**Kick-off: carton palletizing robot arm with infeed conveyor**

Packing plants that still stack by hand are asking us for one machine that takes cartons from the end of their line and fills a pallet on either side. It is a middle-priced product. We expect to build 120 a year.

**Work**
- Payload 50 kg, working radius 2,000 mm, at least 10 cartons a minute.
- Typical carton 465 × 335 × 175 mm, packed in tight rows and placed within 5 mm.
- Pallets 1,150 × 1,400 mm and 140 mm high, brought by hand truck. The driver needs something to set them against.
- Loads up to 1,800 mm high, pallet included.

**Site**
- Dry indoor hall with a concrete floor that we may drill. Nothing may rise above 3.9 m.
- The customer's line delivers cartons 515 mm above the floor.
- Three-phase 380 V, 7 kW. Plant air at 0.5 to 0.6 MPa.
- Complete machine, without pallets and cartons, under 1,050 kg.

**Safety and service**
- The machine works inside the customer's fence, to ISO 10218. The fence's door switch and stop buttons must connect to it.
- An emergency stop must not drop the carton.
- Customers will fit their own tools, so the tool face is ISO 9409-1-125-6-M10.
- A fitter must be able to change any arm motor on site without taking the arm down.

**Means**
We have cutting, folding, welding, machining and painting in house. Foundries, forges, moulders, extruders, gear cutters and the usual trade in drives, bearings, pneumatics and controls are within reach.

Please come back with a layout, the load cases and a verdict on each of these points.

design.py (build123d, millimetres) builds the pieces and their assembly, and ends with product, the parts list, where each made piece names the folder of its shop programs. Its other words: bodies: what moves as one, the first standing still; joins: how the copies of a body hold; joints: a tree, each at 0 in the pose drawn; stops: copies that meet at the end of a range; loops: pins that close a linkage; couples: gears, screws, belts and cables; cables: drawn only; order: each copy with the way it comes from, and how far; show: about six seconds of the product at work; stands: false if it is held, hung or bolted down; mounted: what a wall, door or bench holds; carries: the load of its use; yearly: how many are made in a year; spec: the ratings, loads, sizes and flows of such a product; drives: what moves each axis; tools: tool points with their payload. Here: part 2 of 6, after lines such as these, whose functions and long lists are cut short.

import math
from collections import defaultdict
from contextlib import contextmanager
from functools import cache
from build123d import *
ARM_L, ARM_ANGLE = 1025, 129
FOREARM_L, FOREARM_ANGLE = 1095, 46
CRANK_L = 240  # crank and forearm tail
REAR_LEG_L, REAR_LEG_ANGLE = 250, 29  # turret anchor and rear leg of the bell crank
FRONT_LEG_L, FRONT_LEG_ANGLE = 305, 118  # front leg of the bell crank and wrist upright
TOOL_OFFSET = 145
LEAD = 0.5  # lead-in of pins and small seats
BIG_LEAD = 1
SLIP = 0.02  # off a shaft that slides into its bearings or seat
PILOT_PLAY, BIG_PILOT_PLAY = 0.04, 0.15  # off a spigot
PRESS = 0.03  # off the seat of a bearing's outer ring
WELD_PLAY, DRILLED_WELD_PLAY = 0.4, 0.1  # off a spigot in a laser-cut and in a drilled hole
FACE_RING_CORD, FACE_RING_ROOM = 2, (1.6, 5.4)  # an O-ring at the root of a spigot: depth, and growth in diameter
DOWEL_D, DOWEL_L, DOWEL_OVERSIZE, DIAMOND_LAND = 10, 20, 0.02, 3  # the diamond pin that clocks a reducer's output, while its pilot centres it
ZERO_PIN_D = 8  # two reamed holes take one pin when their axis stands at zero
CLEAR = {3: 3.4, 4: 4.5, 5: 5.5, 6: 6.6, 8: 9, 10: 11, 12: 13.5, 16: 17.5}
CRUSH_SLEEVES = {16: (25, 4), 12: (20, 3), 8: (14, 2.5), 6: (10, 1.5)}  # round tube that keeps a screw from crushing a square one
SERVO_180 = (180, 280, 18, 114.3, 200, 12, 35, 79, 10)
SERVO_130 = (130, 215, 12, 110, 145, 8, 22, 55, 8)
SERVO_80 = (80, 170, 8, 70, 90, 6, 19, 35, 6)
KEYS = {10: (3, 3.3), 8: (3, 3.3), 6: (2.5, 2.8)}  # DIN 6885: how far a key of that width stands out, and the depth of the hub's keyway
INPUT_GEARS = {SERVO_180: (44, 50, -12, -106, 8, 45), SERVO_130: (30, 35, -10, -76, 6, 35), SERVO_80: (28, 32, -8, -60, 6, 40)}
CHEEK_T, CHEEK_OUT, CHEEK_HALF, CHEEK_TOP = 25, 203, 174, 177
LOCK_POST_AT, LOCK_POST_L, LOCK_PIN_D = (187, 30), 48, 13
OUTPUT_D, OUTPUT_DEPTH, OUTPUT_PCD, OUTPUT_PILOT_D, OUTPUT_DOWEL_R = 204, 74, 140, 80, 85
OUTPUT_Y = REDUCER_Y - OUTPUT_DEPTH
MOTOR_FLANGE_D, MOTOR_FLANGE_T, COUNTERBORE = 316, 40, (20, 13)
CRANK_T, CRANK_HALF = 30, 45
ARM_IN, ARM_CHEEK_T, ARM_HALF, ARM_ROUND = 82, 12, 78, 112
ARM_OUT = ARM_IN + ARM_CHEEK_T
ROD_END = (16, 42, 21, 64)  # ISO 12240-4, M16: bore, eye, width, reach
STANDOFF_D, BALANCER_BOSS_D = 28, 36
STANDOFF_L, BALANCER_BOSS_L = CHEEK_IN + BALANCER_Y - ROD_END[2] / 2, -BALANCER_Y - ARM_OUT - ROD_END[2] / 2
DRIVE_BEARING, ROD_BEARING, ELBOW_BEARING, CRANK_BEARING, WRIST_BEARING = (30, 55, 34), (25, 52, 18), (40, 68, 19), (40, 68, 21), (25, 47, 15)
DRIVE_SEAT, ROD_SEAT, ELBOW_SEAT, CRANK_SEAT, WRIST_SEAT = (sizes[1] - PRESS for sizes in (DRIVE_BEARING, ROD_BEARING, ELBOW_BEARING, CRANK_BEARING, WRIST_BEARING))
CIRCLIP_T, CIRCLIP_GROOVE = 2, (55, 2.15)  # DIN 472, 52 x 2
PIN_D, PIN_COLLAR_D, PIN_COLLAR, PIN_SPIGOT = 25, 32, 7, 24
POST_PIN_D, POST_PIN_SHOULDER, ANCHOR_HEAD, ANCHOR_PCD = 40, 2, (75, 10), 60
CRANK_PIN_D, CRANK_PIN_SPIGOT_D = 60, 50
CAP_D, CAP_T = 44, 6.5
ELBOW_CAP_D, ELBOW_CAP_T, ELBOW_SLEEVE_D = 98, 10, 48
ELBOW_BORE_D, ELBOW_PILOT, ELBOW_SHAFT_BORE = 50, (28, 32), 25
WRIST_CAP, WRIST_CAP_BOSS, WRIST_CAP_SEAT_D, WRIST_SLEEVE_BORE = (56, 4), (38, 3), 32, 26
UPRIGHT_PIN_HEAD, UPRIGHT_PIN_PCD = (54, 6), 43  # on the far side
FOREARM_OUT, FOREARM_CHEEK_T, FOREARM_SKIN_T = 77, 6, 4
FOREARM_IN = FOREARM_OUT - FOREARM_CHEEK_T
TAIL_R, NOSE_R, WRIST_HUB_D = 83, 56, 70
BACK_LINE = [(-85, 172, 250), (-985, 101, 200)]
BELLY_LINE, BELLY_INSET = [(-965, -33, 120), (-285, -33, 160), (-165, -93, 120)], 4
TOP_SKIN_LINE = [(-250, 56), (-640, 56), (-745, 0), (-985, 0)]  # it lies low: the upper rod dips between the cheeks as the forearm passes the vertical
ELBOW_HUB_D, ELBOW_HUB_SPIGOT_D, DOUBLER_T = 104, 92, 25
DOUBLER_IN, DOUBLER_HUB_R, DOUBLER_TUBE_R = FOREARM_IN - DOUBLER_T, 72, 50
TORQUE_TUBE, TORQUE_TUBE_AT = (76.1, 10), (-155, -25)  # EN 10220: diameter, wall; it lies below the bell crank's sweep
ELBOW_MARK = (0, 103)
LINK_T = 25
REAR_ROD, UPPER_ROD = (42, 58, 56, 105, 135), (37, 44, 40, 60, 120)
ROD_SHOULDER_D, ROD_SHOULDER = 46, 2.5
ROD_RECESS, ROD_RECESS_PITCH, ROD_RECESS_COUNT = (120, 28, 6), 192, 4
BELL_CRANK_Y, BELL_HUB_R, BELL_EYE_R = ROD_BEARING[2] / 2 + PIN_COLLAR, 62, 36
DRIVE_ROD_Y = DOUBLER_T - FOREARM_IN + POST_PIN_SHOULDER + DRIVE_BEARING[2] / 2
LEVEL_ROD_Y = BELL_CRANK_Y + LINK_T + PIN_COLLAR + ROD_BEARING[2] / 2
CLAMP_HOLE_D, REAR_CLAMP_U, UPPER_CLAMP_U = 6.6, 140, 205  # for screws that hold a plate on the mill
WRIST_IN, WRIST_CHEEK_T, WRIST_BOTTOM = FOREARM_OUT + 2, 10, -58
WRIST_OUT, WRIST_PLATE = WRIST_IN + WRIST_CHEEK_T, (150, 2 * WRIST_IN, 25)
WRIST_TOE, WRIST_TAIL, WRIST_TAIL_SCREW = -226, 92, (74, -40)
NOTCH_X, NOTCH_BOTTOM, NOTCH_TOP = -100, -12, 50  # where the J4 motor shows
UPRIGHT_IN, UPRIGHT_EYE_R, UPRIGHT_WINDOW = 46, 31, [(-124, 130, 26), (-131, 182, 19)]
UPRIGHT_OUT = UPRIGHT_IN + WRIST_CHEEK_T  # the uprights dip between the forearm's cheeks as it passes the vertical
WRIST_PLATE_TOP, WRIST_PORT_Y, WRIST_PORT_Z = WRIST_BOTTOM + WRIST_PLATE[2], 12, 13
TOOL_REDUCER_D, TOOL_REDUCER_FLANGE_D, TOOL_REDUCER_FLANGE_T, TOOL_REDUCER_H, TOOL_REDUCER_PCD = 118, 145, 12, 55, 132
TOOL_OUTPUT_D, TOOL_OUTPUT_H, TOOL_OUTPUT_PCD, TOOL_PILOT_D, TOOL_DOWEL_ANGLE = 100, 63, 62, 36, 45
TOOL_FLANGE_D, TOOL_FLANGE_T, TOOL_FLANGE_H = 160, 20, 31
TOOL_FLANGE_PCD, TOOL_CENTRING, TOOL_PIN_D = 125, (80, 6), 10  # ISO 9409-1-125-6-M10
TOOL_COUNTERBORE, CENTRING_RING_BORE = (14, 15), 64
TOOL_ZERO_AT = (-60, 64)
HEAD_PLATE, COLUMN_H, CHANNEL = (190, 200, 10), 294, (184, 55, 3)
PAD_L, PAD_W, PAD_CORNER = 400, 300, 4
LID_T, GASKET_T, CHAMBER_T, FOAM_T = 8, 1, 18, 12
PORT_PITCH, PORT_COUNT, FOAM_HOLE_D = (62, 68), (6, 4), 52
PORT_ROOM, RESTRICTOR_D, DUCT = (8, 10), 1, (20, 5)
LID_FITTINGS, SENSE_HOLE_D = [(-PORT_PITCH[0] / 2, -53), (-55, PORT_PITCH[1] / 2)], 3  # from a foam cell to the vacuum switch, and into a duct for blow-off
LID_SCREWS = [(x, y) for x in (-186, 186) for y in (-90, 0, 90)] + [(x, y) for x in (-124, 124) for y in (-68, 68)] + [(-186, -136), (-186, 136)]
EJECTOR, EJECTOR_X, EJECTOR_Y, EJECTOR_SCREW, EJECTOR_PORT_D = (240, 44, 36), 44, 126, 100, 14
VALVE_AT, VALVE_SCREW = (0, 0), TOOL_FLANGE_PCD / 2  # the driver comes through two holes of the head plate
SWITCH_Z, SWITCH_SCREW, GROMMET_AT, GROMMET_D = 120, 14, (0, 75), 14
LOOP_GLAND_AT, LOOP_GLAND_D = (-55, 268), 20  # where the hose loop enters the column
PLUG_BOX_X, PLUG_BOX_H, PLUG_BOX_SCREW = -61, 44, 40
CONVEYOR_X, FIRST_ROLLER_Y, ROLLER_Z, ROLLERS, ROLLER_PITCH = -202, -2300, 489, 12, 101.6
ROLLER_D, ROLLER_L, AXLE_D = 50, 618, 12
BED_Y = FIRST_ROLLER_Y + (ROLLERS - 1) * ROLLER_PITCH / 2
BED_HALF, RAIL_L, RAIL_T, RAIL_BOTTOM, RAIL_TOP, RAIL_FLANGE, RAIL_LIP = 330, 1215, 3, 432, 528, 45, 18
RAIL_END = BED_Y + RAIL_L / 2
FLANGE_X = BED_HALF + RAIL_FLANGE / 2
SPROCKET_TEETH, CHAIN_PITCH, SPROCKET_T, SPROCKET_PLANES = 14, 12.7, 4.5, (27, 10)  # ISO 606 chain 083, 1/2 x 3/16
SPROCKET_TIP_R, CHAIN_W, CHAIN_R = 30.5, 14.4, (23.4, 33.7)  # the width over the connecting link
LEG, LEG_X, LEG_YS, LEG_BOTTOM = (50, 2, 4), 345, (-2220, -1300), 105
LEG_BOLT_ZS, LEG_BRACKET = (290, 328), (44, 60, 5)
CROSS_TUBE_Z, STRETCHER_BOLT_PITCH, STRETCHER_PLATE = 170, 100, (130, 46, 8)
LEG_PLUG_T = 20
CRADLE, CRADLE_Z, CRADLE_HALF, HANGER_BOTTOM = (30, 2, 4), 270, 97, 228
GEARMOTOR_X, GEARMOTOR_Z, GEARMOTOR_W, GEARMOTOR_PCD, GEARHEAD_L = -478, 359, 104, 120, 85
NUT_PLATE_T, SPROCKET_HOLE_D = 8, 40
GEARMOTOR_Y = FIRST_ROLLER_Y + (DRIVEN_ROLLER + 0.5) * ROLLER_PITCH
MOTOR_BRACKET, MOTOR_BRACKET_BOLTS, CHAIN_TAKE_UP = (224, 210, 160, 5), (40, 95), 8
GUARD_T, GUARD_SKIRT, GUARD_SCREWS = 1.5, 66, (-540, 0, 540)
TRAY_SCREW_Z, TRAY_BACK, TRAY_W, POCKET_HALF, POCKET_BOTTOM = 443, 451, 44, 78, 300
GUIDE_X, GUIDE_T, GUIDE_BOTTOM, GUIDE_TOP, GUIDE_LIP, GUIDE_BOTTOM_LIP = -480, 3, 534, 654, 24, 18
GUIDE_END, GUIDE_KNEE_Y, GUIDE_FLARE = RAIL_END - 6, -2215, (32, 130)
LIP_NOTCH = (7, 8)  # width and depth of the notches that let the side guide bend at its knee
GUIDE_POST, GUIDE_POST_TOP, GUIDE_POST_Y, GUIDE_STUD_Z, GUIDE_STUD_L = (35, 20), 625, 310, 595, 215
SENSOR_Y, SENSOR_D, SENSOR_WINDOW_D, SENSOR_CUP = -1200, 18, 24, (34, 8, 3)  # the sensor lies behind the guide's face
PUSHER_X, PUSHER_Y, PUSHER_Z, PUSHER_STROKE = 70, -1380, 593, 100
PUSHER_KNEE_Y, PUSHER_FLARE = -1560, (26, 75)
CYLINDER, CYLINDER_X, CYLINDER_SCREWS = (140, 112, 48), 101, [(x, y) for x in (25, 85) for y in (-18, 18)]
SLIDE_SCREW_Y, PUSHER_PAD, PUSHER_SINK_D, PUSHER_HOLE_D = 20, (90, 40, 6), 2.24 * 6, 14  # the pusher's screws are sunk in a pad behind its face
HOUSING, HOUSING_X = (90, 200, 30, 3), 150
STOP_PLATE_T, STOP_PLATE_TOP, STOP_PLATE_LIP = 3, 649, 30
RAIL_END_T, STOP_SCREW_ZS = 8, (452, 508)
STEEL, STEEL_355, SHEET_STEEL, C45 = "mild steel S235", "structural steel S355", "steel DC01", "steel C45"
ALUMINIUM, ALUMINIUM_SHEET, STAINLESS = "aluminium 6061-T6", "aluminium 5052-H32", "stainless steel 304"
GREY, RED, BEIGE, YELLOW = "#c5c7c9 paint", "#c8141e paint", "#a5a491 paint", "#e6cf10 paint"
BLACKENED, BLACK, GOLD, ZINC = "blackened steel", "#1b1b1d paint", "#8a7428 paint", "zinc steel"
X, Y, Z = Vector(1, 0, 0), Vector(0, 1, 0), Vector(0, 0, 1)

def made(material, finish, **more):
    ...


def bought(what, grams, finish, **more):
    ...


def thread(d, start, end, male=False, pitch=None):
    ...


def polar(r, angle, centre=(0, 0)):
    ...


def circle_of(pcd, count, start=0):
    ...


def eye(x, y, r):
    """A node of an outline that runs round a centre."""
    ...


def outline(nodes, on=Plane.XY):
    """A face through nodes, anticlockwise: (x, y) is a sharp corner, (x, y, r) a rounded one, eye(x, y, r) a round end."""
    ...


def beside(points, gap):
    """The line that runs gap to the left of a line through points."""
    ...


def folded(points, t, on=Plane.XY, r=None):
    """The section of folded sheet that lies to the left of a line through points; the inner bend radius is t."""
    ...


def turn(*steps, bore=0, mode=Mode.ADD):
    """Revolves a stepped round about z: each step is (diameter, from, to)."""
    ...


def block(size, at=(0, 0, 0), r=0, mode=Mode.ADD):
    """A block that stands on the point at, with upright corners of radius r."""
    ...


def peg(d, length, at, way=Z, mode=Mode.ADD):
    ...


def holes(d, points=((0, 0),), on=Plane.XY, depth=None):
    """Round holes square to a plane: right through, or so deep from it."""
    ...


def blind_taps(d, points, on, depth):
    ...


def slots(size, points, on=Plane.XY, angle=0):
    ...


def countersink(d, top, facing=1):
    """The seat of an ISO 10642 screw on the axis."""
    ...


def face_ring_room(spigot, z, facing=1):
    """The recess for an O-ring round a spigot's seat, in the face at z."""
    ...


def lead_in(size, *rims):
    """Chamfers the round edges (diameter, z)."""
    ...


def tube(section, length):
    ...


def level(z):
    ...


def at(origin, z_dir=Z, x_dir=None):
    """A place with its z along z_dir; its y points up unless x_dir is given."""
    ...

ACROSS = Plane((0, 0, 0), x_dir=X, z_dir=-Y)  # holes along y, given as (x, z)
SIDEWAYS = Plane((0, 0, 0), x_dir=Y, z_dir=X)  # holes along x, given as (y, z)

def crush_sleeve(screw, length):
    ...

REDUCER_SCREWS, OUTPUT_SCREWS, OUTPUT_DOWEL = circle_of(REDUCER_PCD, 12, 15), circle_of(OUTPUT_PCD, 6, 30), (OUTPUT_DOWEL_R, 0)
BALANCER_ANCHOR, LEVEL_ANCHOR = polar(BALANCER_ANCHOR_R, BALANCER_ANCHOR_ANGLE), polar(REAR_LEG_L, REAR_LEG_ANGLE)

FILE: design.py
@made(STEEL_355, GREY)
def make_crank():
    r = OUTPUT_D / 2
    with BuildPart() as part:
        extrude(outline([eye(0, 0, r), (r + 2, -CRANK_HALF, 20), eye(CRANK_L, 0, CRANK_HALF), (r + 2, CRANK_HALF, 20)]), CRANK_T)
        holes(OUTPUT_PILOT_D)
        lead_in(BIG_LEAD, (OUTPUT_PILOT_D, CRANK_T))
        holes(CRANK_PIN_SPIGOT_D, [(CRANK_L, 0)])
        holes(LOCK_PIN_D, [(math.hypot(*LOCK_POST_AT), 0)])  # meets the lock post
        holes(16, OUTPUT_SCREWS)
        holes(DOWEL_D, [OUTPUT_DOWEL])
    return part.part


def bearing_seat(sizes, reach):
    """The step of a pin that carries a rod's bearing; it ends short, so that the cap clamps the ring."""
    return sizes[0] - SLIP, reach, reach + sizes[2] - 0.6


@made(STEEL_355, GREY)
def make_crank_pin():
    spigot, reach = CRANK_PIN_SPIGOT_D - DRILLED_WELD_PLAY, OUTPUT_Y - CRANK_T + DRIVE_ROD_Y - DRIVE_BEARING[2] / 2
    shoulder, seat = reach - POST_PIN_SHOULDER, bearing_seat(DRIVE_BEARING, reach)
    with BuildPart() as part:
        turn((spigot, 6 - CRANK_T, 0), (CRANK_PIN_D, 0, shoulder), (POST_PIN_D, shoulder, reach), seat)
        lead_in(LEAD, (spigot, 6 - CRANK_T), (seat[0], seat[2]))
        blind_taps(8, [(0, 0)], level(seat[2]), 20)
    return part.part


@made(C45, BLACKENED)
def make_anchor_pin():
    """Goes in through the far cheek from outside; its neck lets the lower arm lean back"""
    (head, t), neck = ANCHOR_HEAD, CHEEK_OUT - ARM_OUT - 6
    seat = bearing_seat(ROD_BEARING, CHEEK_OUT - LEVEL_ROD_Y - ROD_BEARING[2] / 2)
    with BuildPart() as part:
        turn((head, -t, 0), (POST_PIN_D - SLIP, 0, neck), (PIN_COLLAR_D, neck, seat[1]), seat)
        lead_in(LEAD, (head, -t), (POST_PIN_D - SLIP, neck), (seat[0], seat[2]))
        blind_taps(8, [(0, 0)], level(seat[2]), 20)
        holes(CLEAR[6], circle_of(ANCHOR_PCD, 4, 45))
    return part.part


REAR_CLAMP_HOLES = [(u, -REAR_ROD[1]) for u in (REAR_CLAMP_U, ARM_L - REAR_CLAMP_U)]
UPPER_CLAMP_HOLES = [(u, -UPPER_ROD[1]) for u in (UPPER_CLAMP_U, FOREARM_L - UPPER_CLAMP_U)]
CIRCLIP_Z = ROD_SHOULDER + ROD_BEARING[2]


def rod(length, sizes, clamp_holes):
    """A bowed rod."""
    r, bow, depth, outer, inner = sizes
    near, far = depth / 2 - bow, -depth / 2 - bow
    extrude(outline([eye(0, 0, r), (outer, far, 110), (length - outer, far, 110), eye(length, 0, r), (length - inner, near, 90), (inner, near, 90)]), LINK_T)
    holes(CLAMP_HOLE_D, clamp_holes)


def rod_seats(length):
    """Each ball bearing lies between a shoulder and a circlip; the seats open toward +z."""
    ends, (groove, width) = [(0, 0), (length, 0)], CIRCLIP_GROOVE
    holes(ROD_SHOULDER_D, ends)
    holes(ROD_SEAT, ends, level(LINK_T), LINK_T - ROD_SHOULDER)
    holes(groove, ends, level(CIRCLIP_Z + width / 2), width / 2)
    lead_in(LEAD, (ROD_SEAT, LINK_T))


def recess_ends(u):
    return [(u + s * (ROD_RECESS[0] - ROD_RECESS[1]) / 2, -REAR_ROD[1]) for s in (-1, 1)]


ROD_RECESSES = [recess_ends(ARM_L / 2 + (k - (ROD_RECESS_COUNT - 1) / 2) * ROD_RECESS_PITCH) for k in range(ROD_RECESS_COUNT)]


def recessed_rod():
    rod(ARM_L, REAR_ROD, REAR_CLAMP_HOLES)
    for ends in ROD_RECESSES:
        extrude(outline([eye(*p, ROD_RECESS[1] / 2) for p in ends], level(LINK_T)), -ROD_RECESS[2], mode=Mode.SUBTRACT)


@made(STEEL_355, GREY)
def make_drive_rod():
    """At the widest elbow it takes 15.5 kN at J3's rated torque and 38 kN at its peak; it lies between its bearings' snap rings."""
    with BuildPart() as part:
        recessed_rod()
        holes(DRIVE_SEAT, [(0, 0), (ARM_L, 0)])
        lead_in(LEAD, (DRIVE_SEAT, LINK_T))
    return part.part


@made(STEEL_355, GREY)
def make_rear_rod():
    with BuildPart() as part:
        recessed_rod()
        rod_seats(ARM_L)
    return part.part


@made(STEEL_355, GREY)
def make_upper_rod():
    with BuildPart() as part:
        rod(FOREARM_L, UPPER_ROD, UPPER_CLAMP_HOLES)
        rod_seats(FOREARM_L)
    return part.part


FRONT_LEG = polar(FRONT_LEG_L, FRONT_LEG_ANGLE)
BELL_RECESS, BELL_RECESS_DEPTH = [eye(*polar(110, FRONT_LEG_ANGLE - 6), 42), eye(*polar(250, FRONT_LEG_ANGLE - 1), 24)], 4
CRANK_SHOULDER_D = CRANK_BEARING[1] - 8
BELL_CLAMP_HOLES = [(40, 100), polar(49, 255), polar(170, REAR_LEG_ANGLE + 4)]


@made(STEEL, GREY)
def make_bell_crank():
    with BuildPart() as part:
        extrude(outline([eye(0, 0, BELL_HUB_R), eye(*LEVEL_ANCHOR, BELL_EYE_R), (135, 150, 80), (45, 178, 100), eye(*FRONT_LEG, BELL_EYE_R)]), LINK_T)
        extrude(outline(BELL_RECESS, level(LINK_T)), -BELL_RECESS_DEPTH, mode=Mode.SUBTRACT)
        holes(CRANK_SHOULDER_D)
        holes(CRANK_SEAT, on=level(LINK_T), depth=CRANK_BEARING[2])
        lead_in(LEAD, (CRANK_SEAT, LINK_T))
        holes(PIN_D, [LEVEL_ANCHOR, FRONT_LEG])
        holes(CLAMP_HOLE_D, BELL_CLAMP_HOLES)
    return part.part


# ---------------------------------------------------------------- Forearm

def forearm_cheek(rear):
    extrude(outline([*rear, *BACK_LINE, eye(-FOREARM_L, 0, NOSE_R), *BELLY_LINE]), FOREARM_CHEEK_T)
    holes(ELBOW_HUB_SPIGOT_D)
    holes(WRIST_HUB_D + WELD_PLAY, [(-FOREARM_L, 0)])


@made(STEEL_355, GREY)
def make_forearm_tail_cheek():
    with BuildPart() as part:
        forearm_cheek([eye(CRANK_L, 0, TAIL_R)])
        holes(CAP_D + 1, [(CRANK_L, 0)])
        holes(6, [ELBOW_MARK])  # its screw is a mark for the elbow's angle
    return part.part


@made(STEEL_355, GREY)
def make_forearm_cheek():
    """It ends at the elbow, so that the levelling rod can pass"""
    with BuildPart() as part:
        forearm_cheek([eye(0, 0, 92), (50, 125, 80)])
    return part.part


@made(STEEL, GREY)
def make_forearm_top():
    with BuildPart() as part:
        extrude(folded(TOP_SKIN_LINE, FOREARM_SKIN_T), FOREARM_IN, both=True)
    return part.part


@made(STEEL, GREY)
def make_forearm_belly():
    line = [*BELLY_LINE, (-60, BELLY_LINE[2][1] + 3)]
    with BuildPart() as part:
        extrude(folded(beside(line, BELLY_INSET), FOREARM_SKIN_T, r=BELLY_LINE[2][2]), FOREARM_IN, both=True)
    return part.part


@made(STEEL_355, GREY)
def make_elbow_hub():
    (_, outside, width), spigot = ELBOW_BEARING, ELBOW_HUB_SPIGOT_D - WELD_PLAY
    with BuildPart() as part:
        turn((ELBOW_HUB_D, -FOREARM_CHEEK_T - DOUBLER_T, -FOREARM_CHEEK_T), (spigot, -FOREARM_CHEEK_T, 0), bore=outside - 8)
        turn((ELBOW_SEAT, -width, 0), mode=Mode.SUBTRACT)
        lead_in(LEAD, (ELBOW_SEAT, 0), (spigot, 0))
    return part.part


@made(STEEL_355, GREY)
def make_wrist_hub():
    """Joins the cheeks at the forearm's nose, and holds the wrist's bearings"""
    _, outside, width = WRIST_BEARING
    with BuildPart() as part:
        turn((WRIST_HUB_D, -FOREARM_OUT, FOREARM_OUT), bore=outside - 7)
        for s in (-1, 1):
            holes(WRIST_SEAT, on=level(s * FOREARM_OUT), depth=width)
            lead_in(LEAD, (WRIST_SEAT, s * FOREARM_OUT), (WRIST_HUB_D, s * FOREARM_OUT))
    return part.part


TAIL_SEAT, DOUBLER_CLAMP_HOLES = POST_PIN_D - 2 * PRESS, [(90, 0), (185, 0)]
HUB_EYE, TUBE_EYE = eye(0, 0, DOUBLER_HUB_R), eye(*TORQUE_TUBE_AT, DOUBLER_TUBE_R)


@made(STEEL_355, GREY)
def make_tail_doubler():
    """Leads the drive rod's pull into the near elbow hub and the torque tube"""
    with BuildPart() as part:
        extrude(outline([TUBE_EYE, HUB_EYE, eye(CRANK_L, 0, CRANK_HALF), HUB_EYE]), DOUBLER_T)
        holes(ELBOW_HUB_D + WELD_PLAY)
        holes(TAIL_SEAT, [(CRANK_L, 0)])
        lead_in(LEAD, (TAIL_SEAT, DOUBLER_T))
        holes(CLAMP_HOLE_D, DOUBLER_CLAMP_HOLES)
    return part.part


@made(STEEL_355, GREY)
def make_far_doubler():
    """Ties the far elbow hub to the torque tube"""
    with BuildPart() as part:
        extrude(outline([TUBE_EYE, HUB_EYE]), DOUBLER_T)
        holes(ELBOW_HUB_D + WELD_PLAY)
    return part.part


@made(STEEL_355, GREY)
def make_torque_tube():
    """Joins the doublers into a yoke that keeps the elbow's tapered bearings in line and preloaded"""
    d, wall = TORQUE_TUBE
    with BuildPart() as part:
        turn((d, 0, 2 * DOUBLER_IN), bore=d - 2 * wall)
        holes(CLEAR[6], [(0, DOUBLER_IN)], ACROSS.offset(d / 2), 2 * wall)  # vent
    return part.part


# ---------------------------------------------------------------- Shafts, pins, sleeves and caps

@made(C45, BLACKENED)
def make_rod_pin():
    seat = bearing_seat(ROD_BEARING, PIN_COLLAR)
    with BuildPart() as part:
        turn((seat[0], -PIN_SPIGOT, 0), (PIN_COLLAR_D, 0, PIN_COLLAR), seat, bore=8)
        lead_in(LEAD, (seat[0], -PIN_SPIGOT), (seat[0], seat[2]))
    return part.part


@made("alloy steel 42CrMo4", BLACKENED)
def make_tail_pin():
    """Pressed into the doubler from outside; the thread in its head is for a puller."""
    seat = bearing_seat(DRIVE_BEARING, DOUBLER_T + POST_PIN_SHOULDER)
    with BuildPart() as part:
        turn((CAP_D, -FOREARM_CHEEK_T, 0), (POST_PIN_D, 0, seat[1]), seat)
        lead_in(LEAD, (CAP_D, -FOREARM_CHEEK_T), (POST_PIN_D, seat[1]), (seat[0], seat[2]))
        blind_taps(8, [(0, 0)], level(seat[2]), 20)
        blind_taps(8, [(0, 0)], level(-FOREARM_CHEEK_T), 12)
    return part.part


@made("alloy steel 42CrMo4", BLACKENED)
def make_elbow_shaft():
    """Holds bearings, sleeves and bell crank in the forearm before that goes into its fork; the caps' pilots then enter it."""
    d, half = ELBOW_BEARING[0] - SLIP, FOREARM_OUT - 0.2
    with BuildPart() as part:
        turn((d, -half, half), bore=ELBOW_SHAFT_BORE)
        for s in (-1, 1):
            holes(ELBOW_PILOT[0], on=level(s * half), depth=ELBOW_PILOT[1] + 1)
            lead_in(BIG_LEAD, (d, s * half), (ELBOW_PILOT[0], s * half))
    return part.part


@made("alloy steel 42CrMo4", BLACKENED)
def make_wrist_shaft():
    half = WRIST_OUT - 1
    with BuildPart() as part:
        turn((PIN_D - SLIP, -half, half))
        for s in (-1, 1):
            lead_in(BIG_LEAD, (PIN_D - SLIP, s * half))
            blind_taps(8, [(0, 0)], level(s * half), 20)
    return part.part


UPRIGHT_PIN_SCREWS, UPRIGHT_REACH = circle_of(UPRIGHT_PIN_PCD, 3, 90), UPRIGHT_OUT - ROD_BEARING[2] / 2


@made(C45, BLACKENED)
def make_upright_pin():
    """Screwed to the far upright. It ends short, so that its cap clamps the bearing's inner ring on its shoulder"""
    (head, t), neck, seat, tip = UPRIGHT_PIN_HEAD, PIN_COLLAR_D - SLIP, PIN_D - SLIP, 2 * UPRIGHT_OUT - 1
    with BuildPart() as part:
        turn((head, -t, 0), (neck, 0, UPRIGHT_REACH), (seat, UPRIGHT_REACH, tip))
        lead_in(LEAD, (head, -t), (neck, UPRIGHT_REACH))
        lead_in(BIG_LEAD, (seat, tip))
        blind_taps(8, [(0, 0)], level(tip), 20)
        holes(CLEAR[5], UPRIGHT_PIN_SCREWS)
    return part.part


def sleeve(bore, *steps):
    with BuildPart() as part:
        turn(*steps, bore=bore)
        lead_in(LEAD, (bore, 0), (bore, steps[-1][2]))
    return part.part


# The sleeves between tapered rollers are faced to measure, which sets the preload.
ELBOW_INNER, WRIST_INNER = FOREARM_OUT - ELBOW_BEARING[2], FOREARM_OUT - WRIST_BEARING[2]


@made(C45, BLACKENED)
def make_long_elbow_sleeve():
    return sleeve(ELBOW_BEARING[0] + 0.1, (ELBOW_SLEEVE_D, 0, ELBOW_INNER + BELL_CRANK_Y))


@made(C45, BLACKENED)
def make_short_elbow_sleeve():
    return sleeve(ELBOW_BEARING[0] + 0.1, (ELBOW_SLEEVE_D, 0, ELBOW_INNER - BELL_CRANK_Y - CRANK_BEARING[2]))


@made(C45, BLACKENED)
def make_wrist_sleeve():
    """Its belly keeps it in the middle of the hub until the shaft comes."""
    d, length = PIN_COLLAR_D - 1, 2 * WRIST_INNER
    return sleeve(WRIST_SLEEVE_BORE, (d, 0, 10), (WRIST_BEARING[1] - 8, 10, length - 10), (d, length - 10, length))


@made(C45, BLACKENED)
def make_standoff():
    with BuildPart() as part:
        turn((STANDOFF_D, 0, STANDOFF_L - 4), (20, STANDOFF_L - 4, STANDOFF_L), bore=ROD_END[0] + 0.2)
        lead_in(LEAD, (STANDOFF_D, 0))
    return part.part


@made(C45, BLACKENED)
def make_lock_post():
    """A longer screw with a ground point goes through it into the crank (forearm at 9 degrees) or the stop dog: it zeroes the axis, and holds it while its motor is changed"""
    with BuildPart() as part:
        turn((STANDOFF_D, 0, LOCK_POST_L), bore=16)
        lead_in(2, (STANDOFF_D, LOCK_POST_L))
    return part.part


def pin_cap(d):
    with BuildPart() as part:
        turn((d, 0, CAP_T), bore=CLEAR[8])
        lead_in(BIG_LEAD, (d, CAP_T))
        countersink(8, CAP_T)
    return part.part


@made(C45, BLACKENED)
def make_pin_cap():
    return pin_cap(CAP_D)


@made(C45, BLACKENED)
def make_small_pin_cap():
    return pin_cap(PIN_COLLAR_D)


@made(C45, BLACKENED)
def make_upright_cap():
    """Its skirt slides through the near upright, carries the pin's tip there, and presses on the bearing's inner ring."""
    d = PIN_COLLAR_D - SLIP
    with BuildPart() as part:
        turn((d, -UPRIGHT_REACH, CAP_T), bore=CLEAR[8])
        turn((PIN_D, -UPRIGHT_REACH, 0), mode=Mode.SUBTRACT)
        lead_in(LEAD, (d, -UPRIGHT_REACH), (PIN_D, -UPRIGHT_REACH))
        lead_in(BIG_LEAD, (d, CAP_T))
        countersink(8, CAP_T)
    return part.part


ELBOW_CAP_TIP = FOREARM_OUT - ARM_OUT - ELBOW_PILOT[1]


def elbow_cap():
    """It reaches through the arm's cheek to the bearing's inner ring, and with its pilot into the shaft."""
    pilot, seat, ring_face = ELBOW_PILOT[0] - SLIP, ELBOW_BORE_D - SLIP, FOREARM_OUT - ARM_OUT
    turn((pilot, ELBOW_CAP_TIP, ring_face), (ELBOW_SLEEVE_D, ring_face, -ARM_CHEEK_T), (seat, -ARM_CHEEK_T, 0), (ELBOW_CAP_D, 0, ELBOW_CAP_T))
    lead_in(2, (ELBOW_CAP_D, ELBOW_CAP_T))
    lead_in(LEAD, (pilot, ELBOW_CAP_TIP), (seat, -ARM_CHEEK_T))


@made("alloy steel 42CrMo4", BLACKENED)
def make_elbow_cap():
    with BuildPart() as part:
        elbow_cap()
        blind_taps(12, [(0, 0)], level(ELBOW_CAP_TIP), 28)
    return part.part


@made("alloy steel 42CrMo4", BLACKENED)
def make_far_elbow_cap():
    """Takes the head of the screw that draws both caps together"""
    with BuildPart() as part:
        elbow_cap()
        holes(13)
        holes(COUNTERBORE[0], on=level(ELBOW_CAP_T), depth=COUNTERBORE[1])
    return part.part


@made(C45, BLACKENED)
def make_wrist_cap():
    """It reaches through the wrist's cheek to the bearing's inner ring, and holds the shaft's end."""
    (d, t), (boss, rise), tip, seat = WRIST_CAP, WRIST_CAP_BOSS, FOREARM_OUT - WRIST_OUT, WRIST_CAP_SEAT_D - SLIP
    with BuildPart() as part:
        turn((PIN_COLLAR_D - 1, tip, -WRIST_CHEEK_T), (seat, -WRIST_CHEEK_T, 0), (d, 0, t), (boss, t, t + rise), bore=CLEAR[8])
        turn((PIN_D, tip, 0), mode=Mode.SUBTRACT)
        lead_in(LEAD, (PIN_D, tip), (PIN_COLLAR_D - 1, tip), (d, t), (boss, t + rise))
    return part.part


# ---------------------------------------------------------------- Wrist and gripper

TOOL_REDUCER_SCREWS, TOOL_OUTPUT_SCREWS = circle_of(TOOL_REDUCER_PCD, 8, 22.5), circle_of(TOOL_OUTPUT_PCD, 6, 15)
TOOL_FLANGE_SCREWS, TOOL_PIN, TOOL_DOWEL = circle_of(TOOL_FLANGE_PCD, 6), polar(TOOL_FLANGE_PCD / 2, 30), polar(TOOL_OUTPUT_PCD / 2, TOOL_DOWEL_ANGLE)
RING_SEAT = TOOL_CENTRING[0] - PILOT_PLAY - 2 * PRESS
PORTS = [((i - (PORT_COUNT[0] - 1) / 2) * PORT_PITCH[0], (j - (PORT_COUNT[1] - 1) / 2) * PORT_PITCH[1]) for i in range(PORT_COUNT[0]) for j in range(PORT_COUNT[1])]
EJECTOR_PORTS = [(EJECTOR_X, s * EJECTOR_Y) for s in (-1, 1)]
DUCTS = [(a, (-a[0], a[1])) for a in PORTS[:PORT_COUNT[1]]] + [EJECTOR_PORTS]
EJECTOR_SCREWS = [(EJECTOR_X + x * EJECTOR_SCREW, y * EJECTOR_Y) for x in (-1, 1) for y in (-1, 1)]
VALVE_SCREWS = [(VALVE_AT[0] + s * VALVE_SCREW, VALVE_AT[1]) for s in (-1, 1)]


def wrist_cheek(rear):
    """A cheek runs in one face from the toe, along the wrist plate's side and round the pivot."""
    notch = [(NOTCH_X, NOTCH_TOP, 14), (NOTCH_X, NOTCH_BOTTOM, 12), (WRIST_TOE, NOTCH_BOTTOM, 8)]
    extrude(outline([(WRIST_TOE, WRIST_BOTTOM, 12), *rear, *notch]), WRIST_CHEEK_T)
    holes(WRIST_CAP_SEAT_D)


@made(STEEL, GREY)
def make_wrist_cheek():
    with BuildPart() as part:
        wrist_cheek([(WRIST_TAIL, WRIST_BOTTOM, 24), (WRIST_TAIL, -15, 30), (25, NOTCH_TOP, 50)])
        lead_in(LEAD, (WRIST_CAP_SEAT_D, WRIST_CHEEK_T))
        holes(6, [WRIST_TAIL_SCREW])
    return part.part


@made(STEEL, GREY)
def make_far_wrist_cheek():
    """It ends round the pivot, without a tail."""
    with BuildPart() as part:
        wrist_cheek([(NOTCH_TOP, WRIST_BOTTOM, 45), (NOTCH_TOP, NOTCH_TOP, 45)])
        lead_in(LEAD, (WRIST_CAP_SEAT_D, 0))
    return part.part


def upright():
    """An upright stands on the wrist plate beside the motor, and clears the forearm's hub."""
    toe, heel, back = -TOOL_OFFSET - SERVO_80[0] / 2, -TOOL_OFFSET + WRIST_PLATE[0] / 2, -WRIST_HUB_D / 2 - 8
    notch = [(-174, NOTCH_TOP, 4), (NOTCH_X - 4, NOTCH_TOP, 12), (NOTCH_X - 4, NOTCH_BOTTOM, 12), (toe, NOTCH_BOTTOM, 8)]
    extrude(outline([(toe, WRIST_PLATE_TOP), (heel, WRIST_PLATE_TOP), (back, NOTCH_BOTTOM, 15), (back, 20, 60), (-90, 150, 400), eye(*FRONT_LEG, UPRIGHT_EYE_R), (-193, 160, 350), *notch]), WRIST_CHEEK_T)
    extrude(outline([eye(*end) for end in UPRIGHT_WINDOW]), WRIST_CHEEK_T, mode=Mode.SUBTRACT)
    holes(PIN_COLLAR_D, [FRONT_LEG])


@made(STEEL, GREY)
def make_wrist_upright():
    with BuildPart() as part:
        upright()
        lead_in(LEAD, (PIN_COLLAR_D, WRIST_CHEEK_T))
    return part.part


@made(STEEL, GREY)
def make_far_wrist_upright():
    """Takes the screws of the upright pin"""
    with BuildPart() as part:
        upright()
        lead_in(LEAD, (PIN_COLLAR_D, 0))
        holes(5, [(FRONT_LEG[0] + x, FRONT_LEG[1] + y) for x, y in UPRIGHT_PIN_SCREWS])
    return part.part


WRIST_RING_ROOM_D = SERVO_80[3] + FACE_RING_ROOM[1]
WRIST_PORTS = [at((-WRIST_PLATE[0] / 2, s * WRIST_PORT_Y, WRIST_PORT_Z), -X) * Rot(0, 0, a) for s, a in ((-1, 180), (1, 0))]  # grease in and out


@made(STEEL, GREY)
def make_wrist_plate():
    spigot, pcd = SERVO_80[3:5]
    with BuildPart() as part:
        block(WRIST_PLATE, r=4)
        holes(spigot)  # 80 frame spigot from above, the reducer's from below
        face_ring_room(spigot, WRIST_PLATE[2])
        lead_in(LEAD, (WRIST_RING_ROOM_D, WRIST_PLATE[2]), (spigot, 0))
        for port in WRIST_PORTS:
            holes(6, on=Plane(port), depth=9)
            holes(5, on=Plane(port), depth=(WRIST_PLATE[0] - spigot) / 2 + 6)
        blind_taps(6, circle_of(pcd, 4, 45), level(WRIST_PLATE[2]), 14)
        blind_taps(4, [(PLUG_BOX_X, s * PLUG_BOX_SCREW) for s in (-1, 1)], level(WRIST_PLATE[2]), 9)
        blind_taps(6, TOOL_REDUCER_SCREWS, level(0), 15)
        holes(ZERO_PIN_D, [TOOL_ZERO_AT])
    return part.part


@made(ALUMINIUM, "aluminium")
def make_tool_flange():
    """Its face z = 0 is to ISO 9409-1-125-6-M10."""
    centring, depth = TOOL_CENTRING
    with BuildPart() as part:
        turn((TOOL_FLANGE_D, 0, TOOL_FLANGE_T), (TOOL_OUTPUT_D, TOOL_FLANGE_T, TOOL_FLANGE_H), bore=TOOL_PILOT_D)
        turn((centring, 0, depth), mode=Mode.SUBTRACT)
        lead_in(3, (TOOL_FLANGE_D, TOOL_FLANGE_T))
        lead_in(BIG_LEAD, (TOOL_PILOT_D, TOOL_FLANGE_H), (TOOL_FLANGE_D, 0))
        lead_in(LEAD, (centring, 0), (TOOL_OUTPUT_D, TOOL_FLANGE_H))
        holes(CLEAR[8], TOOL_OUTPUT_SCREWS)
        holes(TOOL_COUNTERBORE[0], TOOL_OUTPUT_SCREWS, depth=TOOL_COUNTERBORE[1])
        holes(10, TOOL_FLANGE_SCREWS)
        holes(DOWEL_D, [TOOL_DOWEL])
        holes(TOOL_PIN_D, [TOOL_PIN])
    return part.part


@made(ALUMINIUM, "aluminium")
def make_centring_ring():
    """Pressed into the head plate; it centres the gripper in the tool flange"""
    d, bottom, top = TOOL_CENTRING[0] - PILOT_PLAY, -HEAD_PLATE[2], TOOL_CENTRING[1] - 1
    with BuildPart() as part:
        turn((d, bottom, top), bore=CENTRING_RING_BORE)
        lead_in(BIG_LEAD, (d, bottom), (d, top))
    return part.part


@made(ALUMINIUM_SHEET, GREY)
def make_head_plate():
    with BuildPart() as part:
        block(HEAD_PLATE, r=6)
        holes(RING_SEAT)
        lead_in(LEAD, (RING_SEAT, HEAD_PLATE[2]))
        holes(CLEAR[10], TOOL_FLANGE_SCREWS)
        holes(TOOL_PIN_D, [TOOL_PIN])
        holes(ZERO_PIN_D, [TOOL_ZERO_AT])
    return part.part

@made(ALUMINIUM_SHEET, GREY)
def make_column_channel():
    w, leg, t = CHANNEL
    with BuildPart() as part:
        extrude(folded([(-w / 2, leg), (-w / 2, 0), (w / 2, 0), (w / 2, leg)], t), COLUMN_H)
        holes(CLEAR[4], [(0, SWITCH_Z + s * SWITCH_SCREW) for s in (-1, 1)], ACROSS)
        holes(GROMMET_D, [GROMMET_AT], ACROSS)
        holes(LOOP_GLAND_D + 0.5, [LOOP_GLAND_AT], ACROSS)
    return part.part


@made(ALUMINIUM_SHEET, GREY)
def make_chamber_lid():
    with BuildPart() as part:
        block((PAD_L, PAD_W, LID_T), r=PAD_CORNER)
        holes(CLEAR[6], LID_SCREWS)
        holes(EJECTOR_PORT_D, EJECTOR_PORTS)
        holes(5, EJECTOR_SCREWS + VALVE_SCREWS + LID_FITTINGS)
    return part.part


@made("rubber NBR", "black rubber")
def make_chamber_gasket():
    with BuildPart() as part:
        block((PAD_L, PAD_W, GASKET_T), r=PAD_CORNER)
        holes(CLEAR[6], LID_SCREWS + LID_FITTINGS)
        holes(EJECTOR_PORT_D, EJECTOR_PORTS)
    return part.part


@made(ALUMINIUM, "aluminium")
def make_vacuum_chamber():
    """Ducts above, and a calibrated hole to each port: one that no carton covers leaks only 8 l/min. 24 ports at -50 kPa hold 2500 N."""
    with BuildPart() as part:
        block((PAD_L, PAD_W, CHAMBER_T), r=PAD_CORNER)
        for ends in DUCTS:
            extrude(outline([eye(*p, DUCT[0] / 2) for p in ends], level(CHAMBER_T)), -DUCT[1], mode=Mode.SUBTRACT)
        holes(RESTRICTOR_D, PORTS)
        holes(SENSE_HOLE_D, LID_FITTINGS[:1])  # the switch reads a cell behind its calibrated hole, which has no vacuum without a carton
        holes(PORT_ROOM[0], PORTS, depth=PORT_ROOM[1])
        holes(6, LID_SCREWS)
    return part.part


@made("foam", "black rubber")
def make_foam_pad():
    with BuildPart() as part:
        block((PAD_L - 4, PAD_W - 4, FOAM_T), r=2 * PAD_CORNER)
        holes(FOAM_HOLE_D, PORTS)
    return part.part


# ---------------------------------------------------------------- Conveyor; x from its centre line

ROLLER_YS = [FIRST_ROLLER_Y + k * ROLLER_PITCH for k in range(ROLLERS)]
BRACKET_SCREW_YS = [y + s * (LEG[0] / 2 + 40) for y, s in zip(LEG_YS, (1, -1))]
HOUSING_SCREW_YS = [PUSHER_Y + s * (HOUSING[1] / 2 + HOUSING[2] / 2 + 2) for s in (-1, 1)]
TRAY_SCREW_YS = [BED_Y + y for y in GUARD_SCREWS[::2]] + [GEARMOTOR_Y + s * (POCKET_HALF + 60) for s in (-1, 1)]
SKIRT_X = SPROCKET_PLANES[0] + CHAIN_W / 2 + 1.8 + GUARD_T - BED_HALF
SLIDE_SCREWS, SLIDE_FACE = [(s * SLIDE_SCREW_Y, 0) for s in (-1, 1)], PUSHER_X + GUIDE_T + PUSHER_PAD[2] - CYLINDER_X


def rail(top_screws):
    """The right rail, with screw holes in its top flange."""
    out = BED_HALF + RAIL_FLANGE
    line = [(out, RAIL_TOP - RAIL_LIP), (out, RAIL_TOP), (BED_HALF, RAIL_TOP), (BED_HALF, RAIL_BOTTOM), (out, RAIL_BOTTOM)]
    extrude(folded(line, RAIL_T, ACROSS.offset(-BED_Y)), RAIL_L / 2, both=True)
    holes(CLEAR[8], [(y, ROLLER_Z) for y in ROLLER_YS], SIDEWAYS)
    holes(CLEAR[6], [(FLANGE_X, y) for y in top_screws], level(RAIL_TOP), 2 * RAIL_T)
    holes(CLEAR[8], [(LEG_X, y) for y in BRACKET_SCREW_YS], level(RAIL_BOTTOM), 2 * RAIL_T)


@made(STEEL, GREY)
def make_right_rail():
    with BuildPart() as part:
        rail(HOUSING_SCREW_YS)
    return part.part


@made(STEEL, GREY)
def make_left_rail():
    with BuildPart() as part:
        rail([BED_Y + y for y in GUARD_SCREWS])
        holes(CLEAR[5], [(y, TRAY_SCREW_Z) for y in TRAY_SCREW_YS], SIDEWAYS)
        mirror(about=Plane.YZ, mode=Mode.REPLACE)
    return part.part


@made(STEEL, GREY)
def make_rail_end():
    """Closes a rail, and takes the stop plate's screws."""
    with BuildPart() as part:
        block((RAIL_FLANGE - 2 * RAIL_T, RAIL_TOP - RAIL_BOTTOM - 2 * RAIL_T, RAIL_END_T), (0, (RAIL_TOP + RAIL_BOTTOM) / 2, 0), r=RAIL_T + 1)
        holes(8, [(0, z) for z in STOP_SCREW_ZS])
    return part.part


@made(STEEL, GREY)
def make_leg():
    with BuildPart() as part:
        tube(LEG, RAIL_BOTTOM - LEG_BOTTOM)
        holes(CRUSH_SLEEVES[8][0], [(0, z - LEG_BOTTOM) for z in LEG_BOLT_ZS], ACROSS)
    return part.part


@made(STEEL_355, GREY)
def make_leg_sleeve():
    return crush_sleeve(8, LEG[0])


@made(STEEL, GREY)
def make_leg_plug():
    with BuildPart() as part:
        block((LEG[0] - LEG[1], LEG[0] - LEG[1], LEG_PLUG_T), r=3)
        holes(16)
    return part.part


@made(STEEL, GREY)
def make_leg_bracket():
    w, reach, t = LEG_BRACKET
    with BuildPart() as part:
        extrude(folded([(reach, RAIL_BOTTOM), (0, RAIL_BOTTOM), (0, LEG_BOLT_ZS[0] - 20)], t, SIDEWAYS), w / 2, both=True)
        holes(CLEAR[8], [(0, z) for z in LEG_BOLT_ZS], ACROSS)
        holes(CLEAR[8], [(0, 40)])
    return part.part


CROSS_TUBE_L = 2 * LEG_X - LEG[0]
STRETCHER_L = LEG_YS[1] - LEG_YS[0] - LEG[0] - 2 * STRETCHER_PLATE[2]


@made(STEEL, GREY)
def make_cross_tube():
    with BuildPart() as part:
        tube(LEG, CROSS_TUBE_L)
        holes(CRUSH_SLEEVES[8][0], [(0, (CROSS_TUBE_L + s * STRETCHER_BOLT_PITCH) / 2) for s in (-1, 1)], SIDEWAYS)
    return part.part


@made(STEEL, GREY)
def make_stretcher():
    with BuildPart() as part:
        tube(LEG, STRETCHER_L)
    return part.part


@made(STEEL, GREY)
def make_stretcher_plate():
    with BuildPart() as part:
        block((STRETCHER_PLATE[0], LEG[0], STRETCHER_PLATE[2]), r=4)
        holes(8, [(s * STRETCHER_BOLT_PITCH / 2, 0) for s in (-1, 1)])
        holes(CLEAR[8])  # vent
    return part.part


HANGER_X = BED_HALF + 6 + CRADLE[0] / 2
CRADLE_L = 2 * HANGER_X - CRADLE[0]
MOTOR_BRACKET_XS = [GEARMOTOR_X - CONVEYOR_X + x for x in MOTOR_BRACKET_BOLTS]


@made(STEEL, GREY)
def make_hanger():
    with BuildPart() as part:
        tube(CRADLE, RAIL_BOTTOM - HANGER_BOTTOM)
    return part.part


@made(STEEL, GREY)
def make_cradle_bar():
    with BuildPart() as part:
        tube(CRADLE, CRADLE_L)
        holes(CRUSH_SLEEVES[6][0], [(0, CRADLE_L / 2 + x) for x in MOTOR_BRACKET_XS], ACROSS)
    return part.part


@made(STEEL_355, GREY)
def make_cradle_sleeve():
    return crush_sleeve(6, CRADLE[0])


@made(STEEL, BLACK)
def make_motor_bracket():
    """Its origin lies under the gearmotor's face; the slots in its foot line the chain up, and those in its face tighten it."""
    w, reach, h, t = MOTOR_BRACKET
    axis = GEARMOTOR_Z - CRADLE_Z - CRADLE[0] / 2
    with BuildPart() as part:
        extrude(folded([(-t, h), (-t, 0), (reach, 0)], t, ACROSS), w / 2, both=True)
        holes(SPROCKET_HOLE_D, [(0, axis)], SIDEWAYS)
        slots((CLEAR[8] + CHAIN_TAKE_UP, CLEAR[8]), [polar(GEARMOTOR_PCD / 2, 45 + 90 * k, (0, axis - 2)) for k in range(4)], SIDEWAYS, 90)
        slots((16, CLEAR[6]), [(x, s * CRADLE_HALF) for x in MOTOR_BRACKET_BOLTS for s in (-1, 1)])
    return part.part


GEARMOTOR_SCREWS = circle_of(GEARMOTOR_PCD, 4, 45)


@made(STEEL, BLACK)
def make_nut_plate():
    """Takes the gearmotor's screws behind the bracket, so that the chain is tightened from the open side"""
    with BuildPart() as part:
        block((GEARMOTOR_W + 6, GEARMOTOR_W + 6, NUT_PLATE_T), r=8)
        holes(SPROCKET_HOLE_D)
        holes(8, GEARMOTOR_SCREWS)
    return part.part


@made(SHEET_STEEL, YELLOW)
def make_chain_guard():
    top = RAIL_TOP + GUARD_T
    with BuildPart() as part:
        extrude(folded([(SKIRT_X, top - GUARD_SKIRT), (SKIRT_X, top), (-BED_HALF - RAIL_FLANGE, top)], GUARD_T, ACROSS.offset(-BED_Y)), RAIL_L / 2, both=True)
        slots((70, 36), [(y, ROLLER_Z - 17) for y in ROLLER_YS], SIDEWAYS, 90)
        holes(CLEAR[6], [(-FLANGE_X, BED_Y + y) for y in GUARD_SCREWS])
    return part.part


@made(SHEET_STEEL, BLACK)
def make_chain_tray():
    """Shuts the chains in from below"""
    line = [(-BED_HALF, TRAY_BACK), (-BED_HALF, RAIL_BOTTOM), (TRAY_W - BED_HALF, RAIL_BOTTOM), (TRAY_W - BED_HALF, RAIL_TOP - GUARD_SKIRT)]
    with BuildPart() as part:
        extrude(folded(line, GUARD_T, ACROSS.offset(-BED_Y)), RAIL_L / 2, both=True)
        block((CHAIN_W + 4, 2 * (POCKET_HALF - 2 * GUARD_T), RAIL_TOP), (SPROCKET_PLANES[0] - BED_HALF, GEARMOTOR_Y, 0), r=2, mode=Mode.SUBTRACT)  # for the drive chain
        holes(CLEAR[5], [(y, TRAY_SCREW_Z) for y in TRAY_SCREW_YS], SIDEWAYS.offset(-BED_HALF), 2 * GUARD_T)
    return part.part


@made(SHEET_STEEL, BLACK)
def make_tray_end():
    with BuildPart() as part:
        block((SKIRT_X + BED_HALF - 2 * GUARD_T, RAIL_TOP - RAIL_BOTTOM - 3 * GUARD_T, GUARD_T), ((SKIRT_X - BED_HALF) / 2, (RAIL_TOP + RAIL_BOTTOM - GUARD_T) / 2, 0), r=2)
    return part.part


@made(SHEET_STEEL, BLACK)
def make_sprocket_pocket():
    """Hangs under the tray, round the drive sprocket; the motor bracket closes its side"""
    line = [(-POCKET_HALF, RAIL_BOTTOM), (-POCKET_HALF, POCKET_BOTTOM), (POCKET_HALF, POCKET_BOTTOM), (POCKET_HALF, RAIL_BOTTOM)]
    with BuildPart() as part:
        extrude(folded(line, GUARD_T, SIDEWAYS), TRAY_W - 4 * GUARD_T, dir=X)
    return part.part


@made(SHEET_STEEL, BLACK)
def make_pocket_back():
    with BuildPart() as part:
        block((2 * POCKET_HALF, RAIL_BOTTOM - POCKET_BOTTOM, GUARD_T), (0, (RAIL_BOTTOM + POCKET_BOTTOM) / 2, 0), r=2 * GUARD_T)
    return part.part


@made(STEEL, GREY)
def make_guide_post():
    with BuildPart() as part:
        block((*GUIDE_POST, GUIDE_POST_TOP - RAIL_BOTTOM))
        holes(CLEAR[10], [(0, GUIDE_STUD_Z - RAIL_BOTTOM)], SIDEWAYS)
    return part.part


def guide_face(knee, flare, bottom, top):
    """The face of a guide is x = 0, with the cartons on its +x side; its entry flares from the knee."""
    extrude(folded([(-flare[0], knee - flare[1]), (0, knee), (0, GUIDE_END)], GUIDE_T, level(bottom)), top - bottom)


def guide_lip(root, edge, width, start, end):
    """A lip that is folded away from the cartons at the height edge, along the face from start to end (x, y)."""
    run = Vector(*end) - Vector(*start)
    line = [(0, root), (0, edge), (-width, edge)]
    extrude(folded(line if edge > root else line[::-1], GUIDE_T, Plane((*start, 0), run.cross(Z), -run)), run.length, dir=run)


@made(STAINLESS, "stainless steel")
def make_side_guide():
    """A channel whose two lips run on round the flare."""
    (gap, depth), knee = LIP_NOTCH, Vector(0, GUIDE_KNEE_Y)
    entry = knee - Vector(*GUIDE_FLARE)
    runs = [(entry, knee + (entry - knee).normalized() * gap / 2), (knee + Y * gap / 2, Vector(0, GUIDE_END))]
    with BuildPart() as part:
        guide_face(GUIDE_KNEE_Y, GUIDE_FLARE, GUIDE_BOTTOM + depth, GUIDE_TOP - depth)
        for start, end in runs:
            guide_lip(GUIDE_TOP - depth, GUIDE_TOP, GUIDE_LIP, (start.X, start.Y), (end.X, end.Y))
            guide_lip(GUIDE_BOTTOM + depth, GUIDE_BOTTOM, GUIDE_BOTTOM_LIP, (start.X, start.Y), (end.X, end.Y))
        holes(SENSOR_WINDOW_D, [(SENSOR_Y, GUIDE_STUD_Z)], SIDEWAYS)
    return part.part


@made(STAINLESS, "stainless steel")
def make_sensor_cup():
    d, depth, floor = SENSOR_CUP
    with BuildPart() as part:
        turn((d, -depth, 0), bore=SENSOR_D + 0.4)
        turn((SENSOR_WINDOW_D, floor - depth, 0), mode=Mode.SUBTRACT)
        lead_in(LEAD, (SENSOR_WINDOW_D, 0), (d, -depth))
    return part.part


@made(STAINLESS, "stainless steel")
def make_pusher_plate():
    root = GUIDE_TOP - 14
    with BuildPart() as part:
        guide_face(PUSHER_KNEE_Y, PUSHER_FLARE, ROLLER_Z + ROLLER_D / 2 + 8, root)
        guide_lip(root, GUIDE_TOP, GUIDE_LIP, (0, PUSHER_KNEE_Y + 8), (0, GUIDE_END))
        holes(PUSHER_HOLE_D, [(PUSHER_Y + x, PUSHER_Z) for x, _ in SLIDE_SCREWS], SIDEWAYS)
        mirror(about=Plane.YZ, mode=Mode.REPLACE)
    return part.part


@made(STAINLESS, "stainless steel")
def make_pusher_pad():
    with BuildPart() as part:
        block(PUSHER_PAD, r=4)
        with Locations(*((*p, PUSHER_PAD[2]) for p in SLIDE_SCREWS)):
            CounterSinkHole(CLEAR[6] / 2, PUSHER_SINK_D / 2, counter_sink_angle=90)  # ISO 10642
    return part.part


@made(STEEL, GREY)
def make_pusher_housing():
    w, length, foot, t = HOUSING
    half, top = length / 2, PUSHER_Z + CYLINDER[2] / 2
    line = [(-half - foot, RAIL_TOP), (t - half, RAIL_TOP), (t - half, top), (half - t, top), (half - t, RAIL_TOP), (half + foot, RAIL_TOP)]
    with BuildPart() as part:
        extrude(folded(line, t, SIDEWAYS), w / 2, both=True)
        holes(CLEAR[6], [(CONVEYOR_X + FLANGE_X - HOUSING_X, y - PUSHER_Y) for y in HOUSING_SCREW_YS])
        holes(CLEAR[6], [(CYLINDER_X + x - HOUSING_X, y) for x, y in CYLINDER_SCREWS])
    return part.part


@made(STAINLESS, "stainless steel")
def make_stop_plate():
    line = [(RAIL_END + STOP_PLATE_LIP, STOP_PLATE_TOP), (RAIL_END, STOP_PLATE_TOP), (RAIL_END, RAIL_BOTTOM), (RAIL_END + STOP_PLATE_LIP, RAIL_BOTTOM)]
    with BuildPart() as part:
        extrude(folded(line, STOP_PLATE_T, SIDEWAYS), BED_HALF + RAIL_FLANGE, both=True)
        holes(CLEAR[8], [(s * FLANGE_X, z) for s in (-1, 1) for z in STOP_SCREW_ZS], ACROSS.offset(-RAIL_END))
    return part.part


# ---------------------------------------------------------------- Bought: servo motors, each with absolute encoder and 24 V brake

def servo_plugs(sizes):
    """Where the power and the encoder cable leave a servo, and which way: the small one has angled plugs."""
    frame, length = sizes[:2]
    if sizes == SERVO_80:
        return (-12, -frame / 2 - 7, 0.55 * length), (12, -frame / 2 - 7, 0.85 * length), Z
    return (0, -0.86 * frame, 0.45 * length), (0.1 * frame, -0.7 * frame, 0.88 * length), -Y


def servo_rooms(sizes):
    """Diameter, from, to and bore of the stator, the brake and the encoder"""
    frame, length, flange = sizes[:3]
    tail = 0.6 * sizes[6] + 0.2
    return {"stator": (0.86 * frame, flange + 12, 0.6 * length - 2, 0.55 * frame + 0.2), "brake": (0.75 * frame, 0.6 * length + 8, 0.8 * length - 4, tail), "encoder": (0.5 * frame, 0.8 * length + 4, length - 12, tail)}


def servo_inside(sizes, which):
    *room, bore = servo_rooms(sizes)[which]
    with BuildPart() as part:
        turn(room, bore=bore)
    return part.part


def servo_case(sizes):
    """The flange's face is z = 0, and the shaft points to -z."""
    frame, length, flange, spigot, pcd, bolt, shaft_d = sizes[:7]
    stator, brake = 0.6 * length, 0.8 * length
    with BuildPart() as part:
        block((frame, frame, flange), r=frame / 9)
        turn((spigot - PILOT_PLAY, -4, 0), (frame - 8, 0, flange + 10), (frame - 2, flange + 10, stator), (frame - 6, stator, stator + 3), (frame - 3, stator + 3, brake), (0.92 * frame, brake, length - 6), (0.55 * frame, length - 6, length))
        lead_in(LEAD, (spigot - PILOT_PLAY, -4))
        lead_in(frame / 30, (0.92 * frame, length - 6))
        *plugs, way = servo_plugs(sizes)
        for (x, y, z), d in zip(plugs, (0.2 * frame, 0.13 * frame)):  # keyed plugs in their sockets
            if way == Z:
                block((d + 2, 24, 24), (x, y + 4, z - 24))
            else:
                block((1.25 * d, 0.2 * frame, 1.25 * d), (x, -0.45 * frame, z - 0.625 * d))
                peg(d, -y - 0.5 * frame, (x, y, z), Y)
        turn((shaft_d + 0.1, -4, flange), (0.55 * frame + 0.2, flange, stator + 0.1), (0.6 * shaft_d + 0.2, stator + 0.1, length - 12), mode=Mode.SUBTRACT)
        for *room, _ in servo_rooms(sizes).values():
            turn(room, mode=Mode.SUBTRACT)
        holes(CLEAR[bolt], circle_of(pcd, 4, 45))
    return part.part


def draw_thread(sizes):
    """The tapped hole in the end of a servo's shaft."""
    return [thread(INPUT_GEARS[sizes][4], (0, 0, -sizes[7]), (0, 0, 22 - sizes[7]))]


def servo_rotor(sizes):
    frame, length, flange, _, _, _, d, reach, key = sizes
    with BuildPart() as part:
        turn((d - SLIP, -reach, flange + 0.1), (0.55 * frame, flange + 0.1, 0.6 * length), (0.6 * d, 0.6 * length, length - 14))
        lead_in(LEAD, (d - SLIP, -reach))
        block((2 * KEYS[key][0], key, reach - 18), (d / 2, 0, 3 - reach))  # DIN 6885 key
        holes(INPUT_GEARS[sizes][4], on=level(-reach), depth=22)
    return part.part


def input_gear(sizes):
    """A reducer's input gear, in its motor's frame; its teeth aren't drawn"""
    (shaft_d, reach, key), (d, hub, top, bottom, draw, _) = sizes[6:], INPUT_GEARS[sizes]
    with BuildPart() as part:
        turn((d, bottom, -reach - 4), (hub, -reach - 4, top), bore=CLEAR[draw])
        turn((shaft_d, -reach, top), mode=Mode.SUBTRACT)
        lead_in(LEAD, (shaft_d, top))
        block((2 * KEYS[key][1], key, reach + top), (shaft_d / 2, 0, -reach), mode=Mode.SUBTRACT)
        countersink(draw, bottom, -1)
    return part.part


ARM_SERVO = "AC servo motor 180 frame, 2.2 kW, 14 N m, 380 V, with 24 V brake and absolute encoder"
WAIST_SERVO = "AC servo motor 130 frame, 1.5 kW, 7.2 N m, 380 V, with 24 V brake and absolute encoder"
TOOL_SERVO = "AC servo motor 80 frame, 750 W, 2.4 N m, 380 V, with 24 V brake and absolute encoder"


@bought(ARM_SERVO, 5200, BLACK)
def make_arm_motor():
    return servo_case(SERVO_180)


@bought(ARM_SERVO, 7300, "copper")
def make_arm_stator():
    return servo_inside(SERVO_180, "stator")


@bought(ARM_SERVO, 2700, BLACKENED)
def make_arm_brake():
    return servo_inside(SERVO_180, "brake")


@bought(ARM_SERVO, 300, "black plastic")
def make_arm_encoder():
    return servo_inside(SERVO_180, "encoder")


@bought(ARM_SERVO, 6000, "steel", threads=draw_thread(SERVO_180))
def make_arm_rotor():
    return servo_rotor(SERVO_180)


@bought(WAIST_SERVO, 2200, BLACK)
def make_waist_motor():
    return servo_case(SERVO_130)


@bought(WAIST_SERVO, 3000, "copper")
def make_waist_stator():
    return servo_inside(SERVO_130, "stator")


@bought(WAIST_SERVO, 1200, BLACKENED)
def make_waist_brake():
    return servo_inside(SERVO_130, "brake")


@bought(WAIST_SERVO, 200, "black plastic")
def make_waist_encoder():
    return servo_inside(SERVO_130, "encoder")


@bought(WAIST_SERVO, 2600, "steel", threads=draw_thread(SERVO_130))
def make_waist_rotor():
    return servo_rotor(SERVO_130)


@bought(TOOL_SERVO, 900, BLACK)
def make_tool_motor():
    return servo_case(SERVO_80)


@bought(TOOL_SERVO, 1200, "copper")
def make_tool_stator():
    return servo_inside(SERVO_80, "stator")


@bought(TOOL_SERVO, 500, BLACKENED)
def make_tool_brake():
    return servo_inside(SERVO_80, "brake")


@bought(TOOL_SERVO, 100, "black plastic")
def make_tool_encoder():
    return servo_inside(SERVO_80, "encoder")


@bought(TOOL_SERVO, 900, "steel", threads=draw_thread(SERVO_80))
def make_tool_rotor():
    return servo_rotor(SERVO_80)



ARM_REDUCER = "cycloidal reducer, case 300, 145:1, 1570 N m, through-bolt output, with main bearings, lip seal and input gear"
WAIST_REDUCER = "hollow cycloidal reducer, case 266, 121:1, 1180 N m, with main bearings for a tilting moment of 3920 N m (7840 in a stop), lip seal, centre gear and input gear"
TOOL_REDUCER = "cycloidal reducer, case 145, 81:1, 167 N m, with main bearings, lip seal and input gear"
O_RING_CORD, O_RING_GROOVE = 3, (2.4, 4)
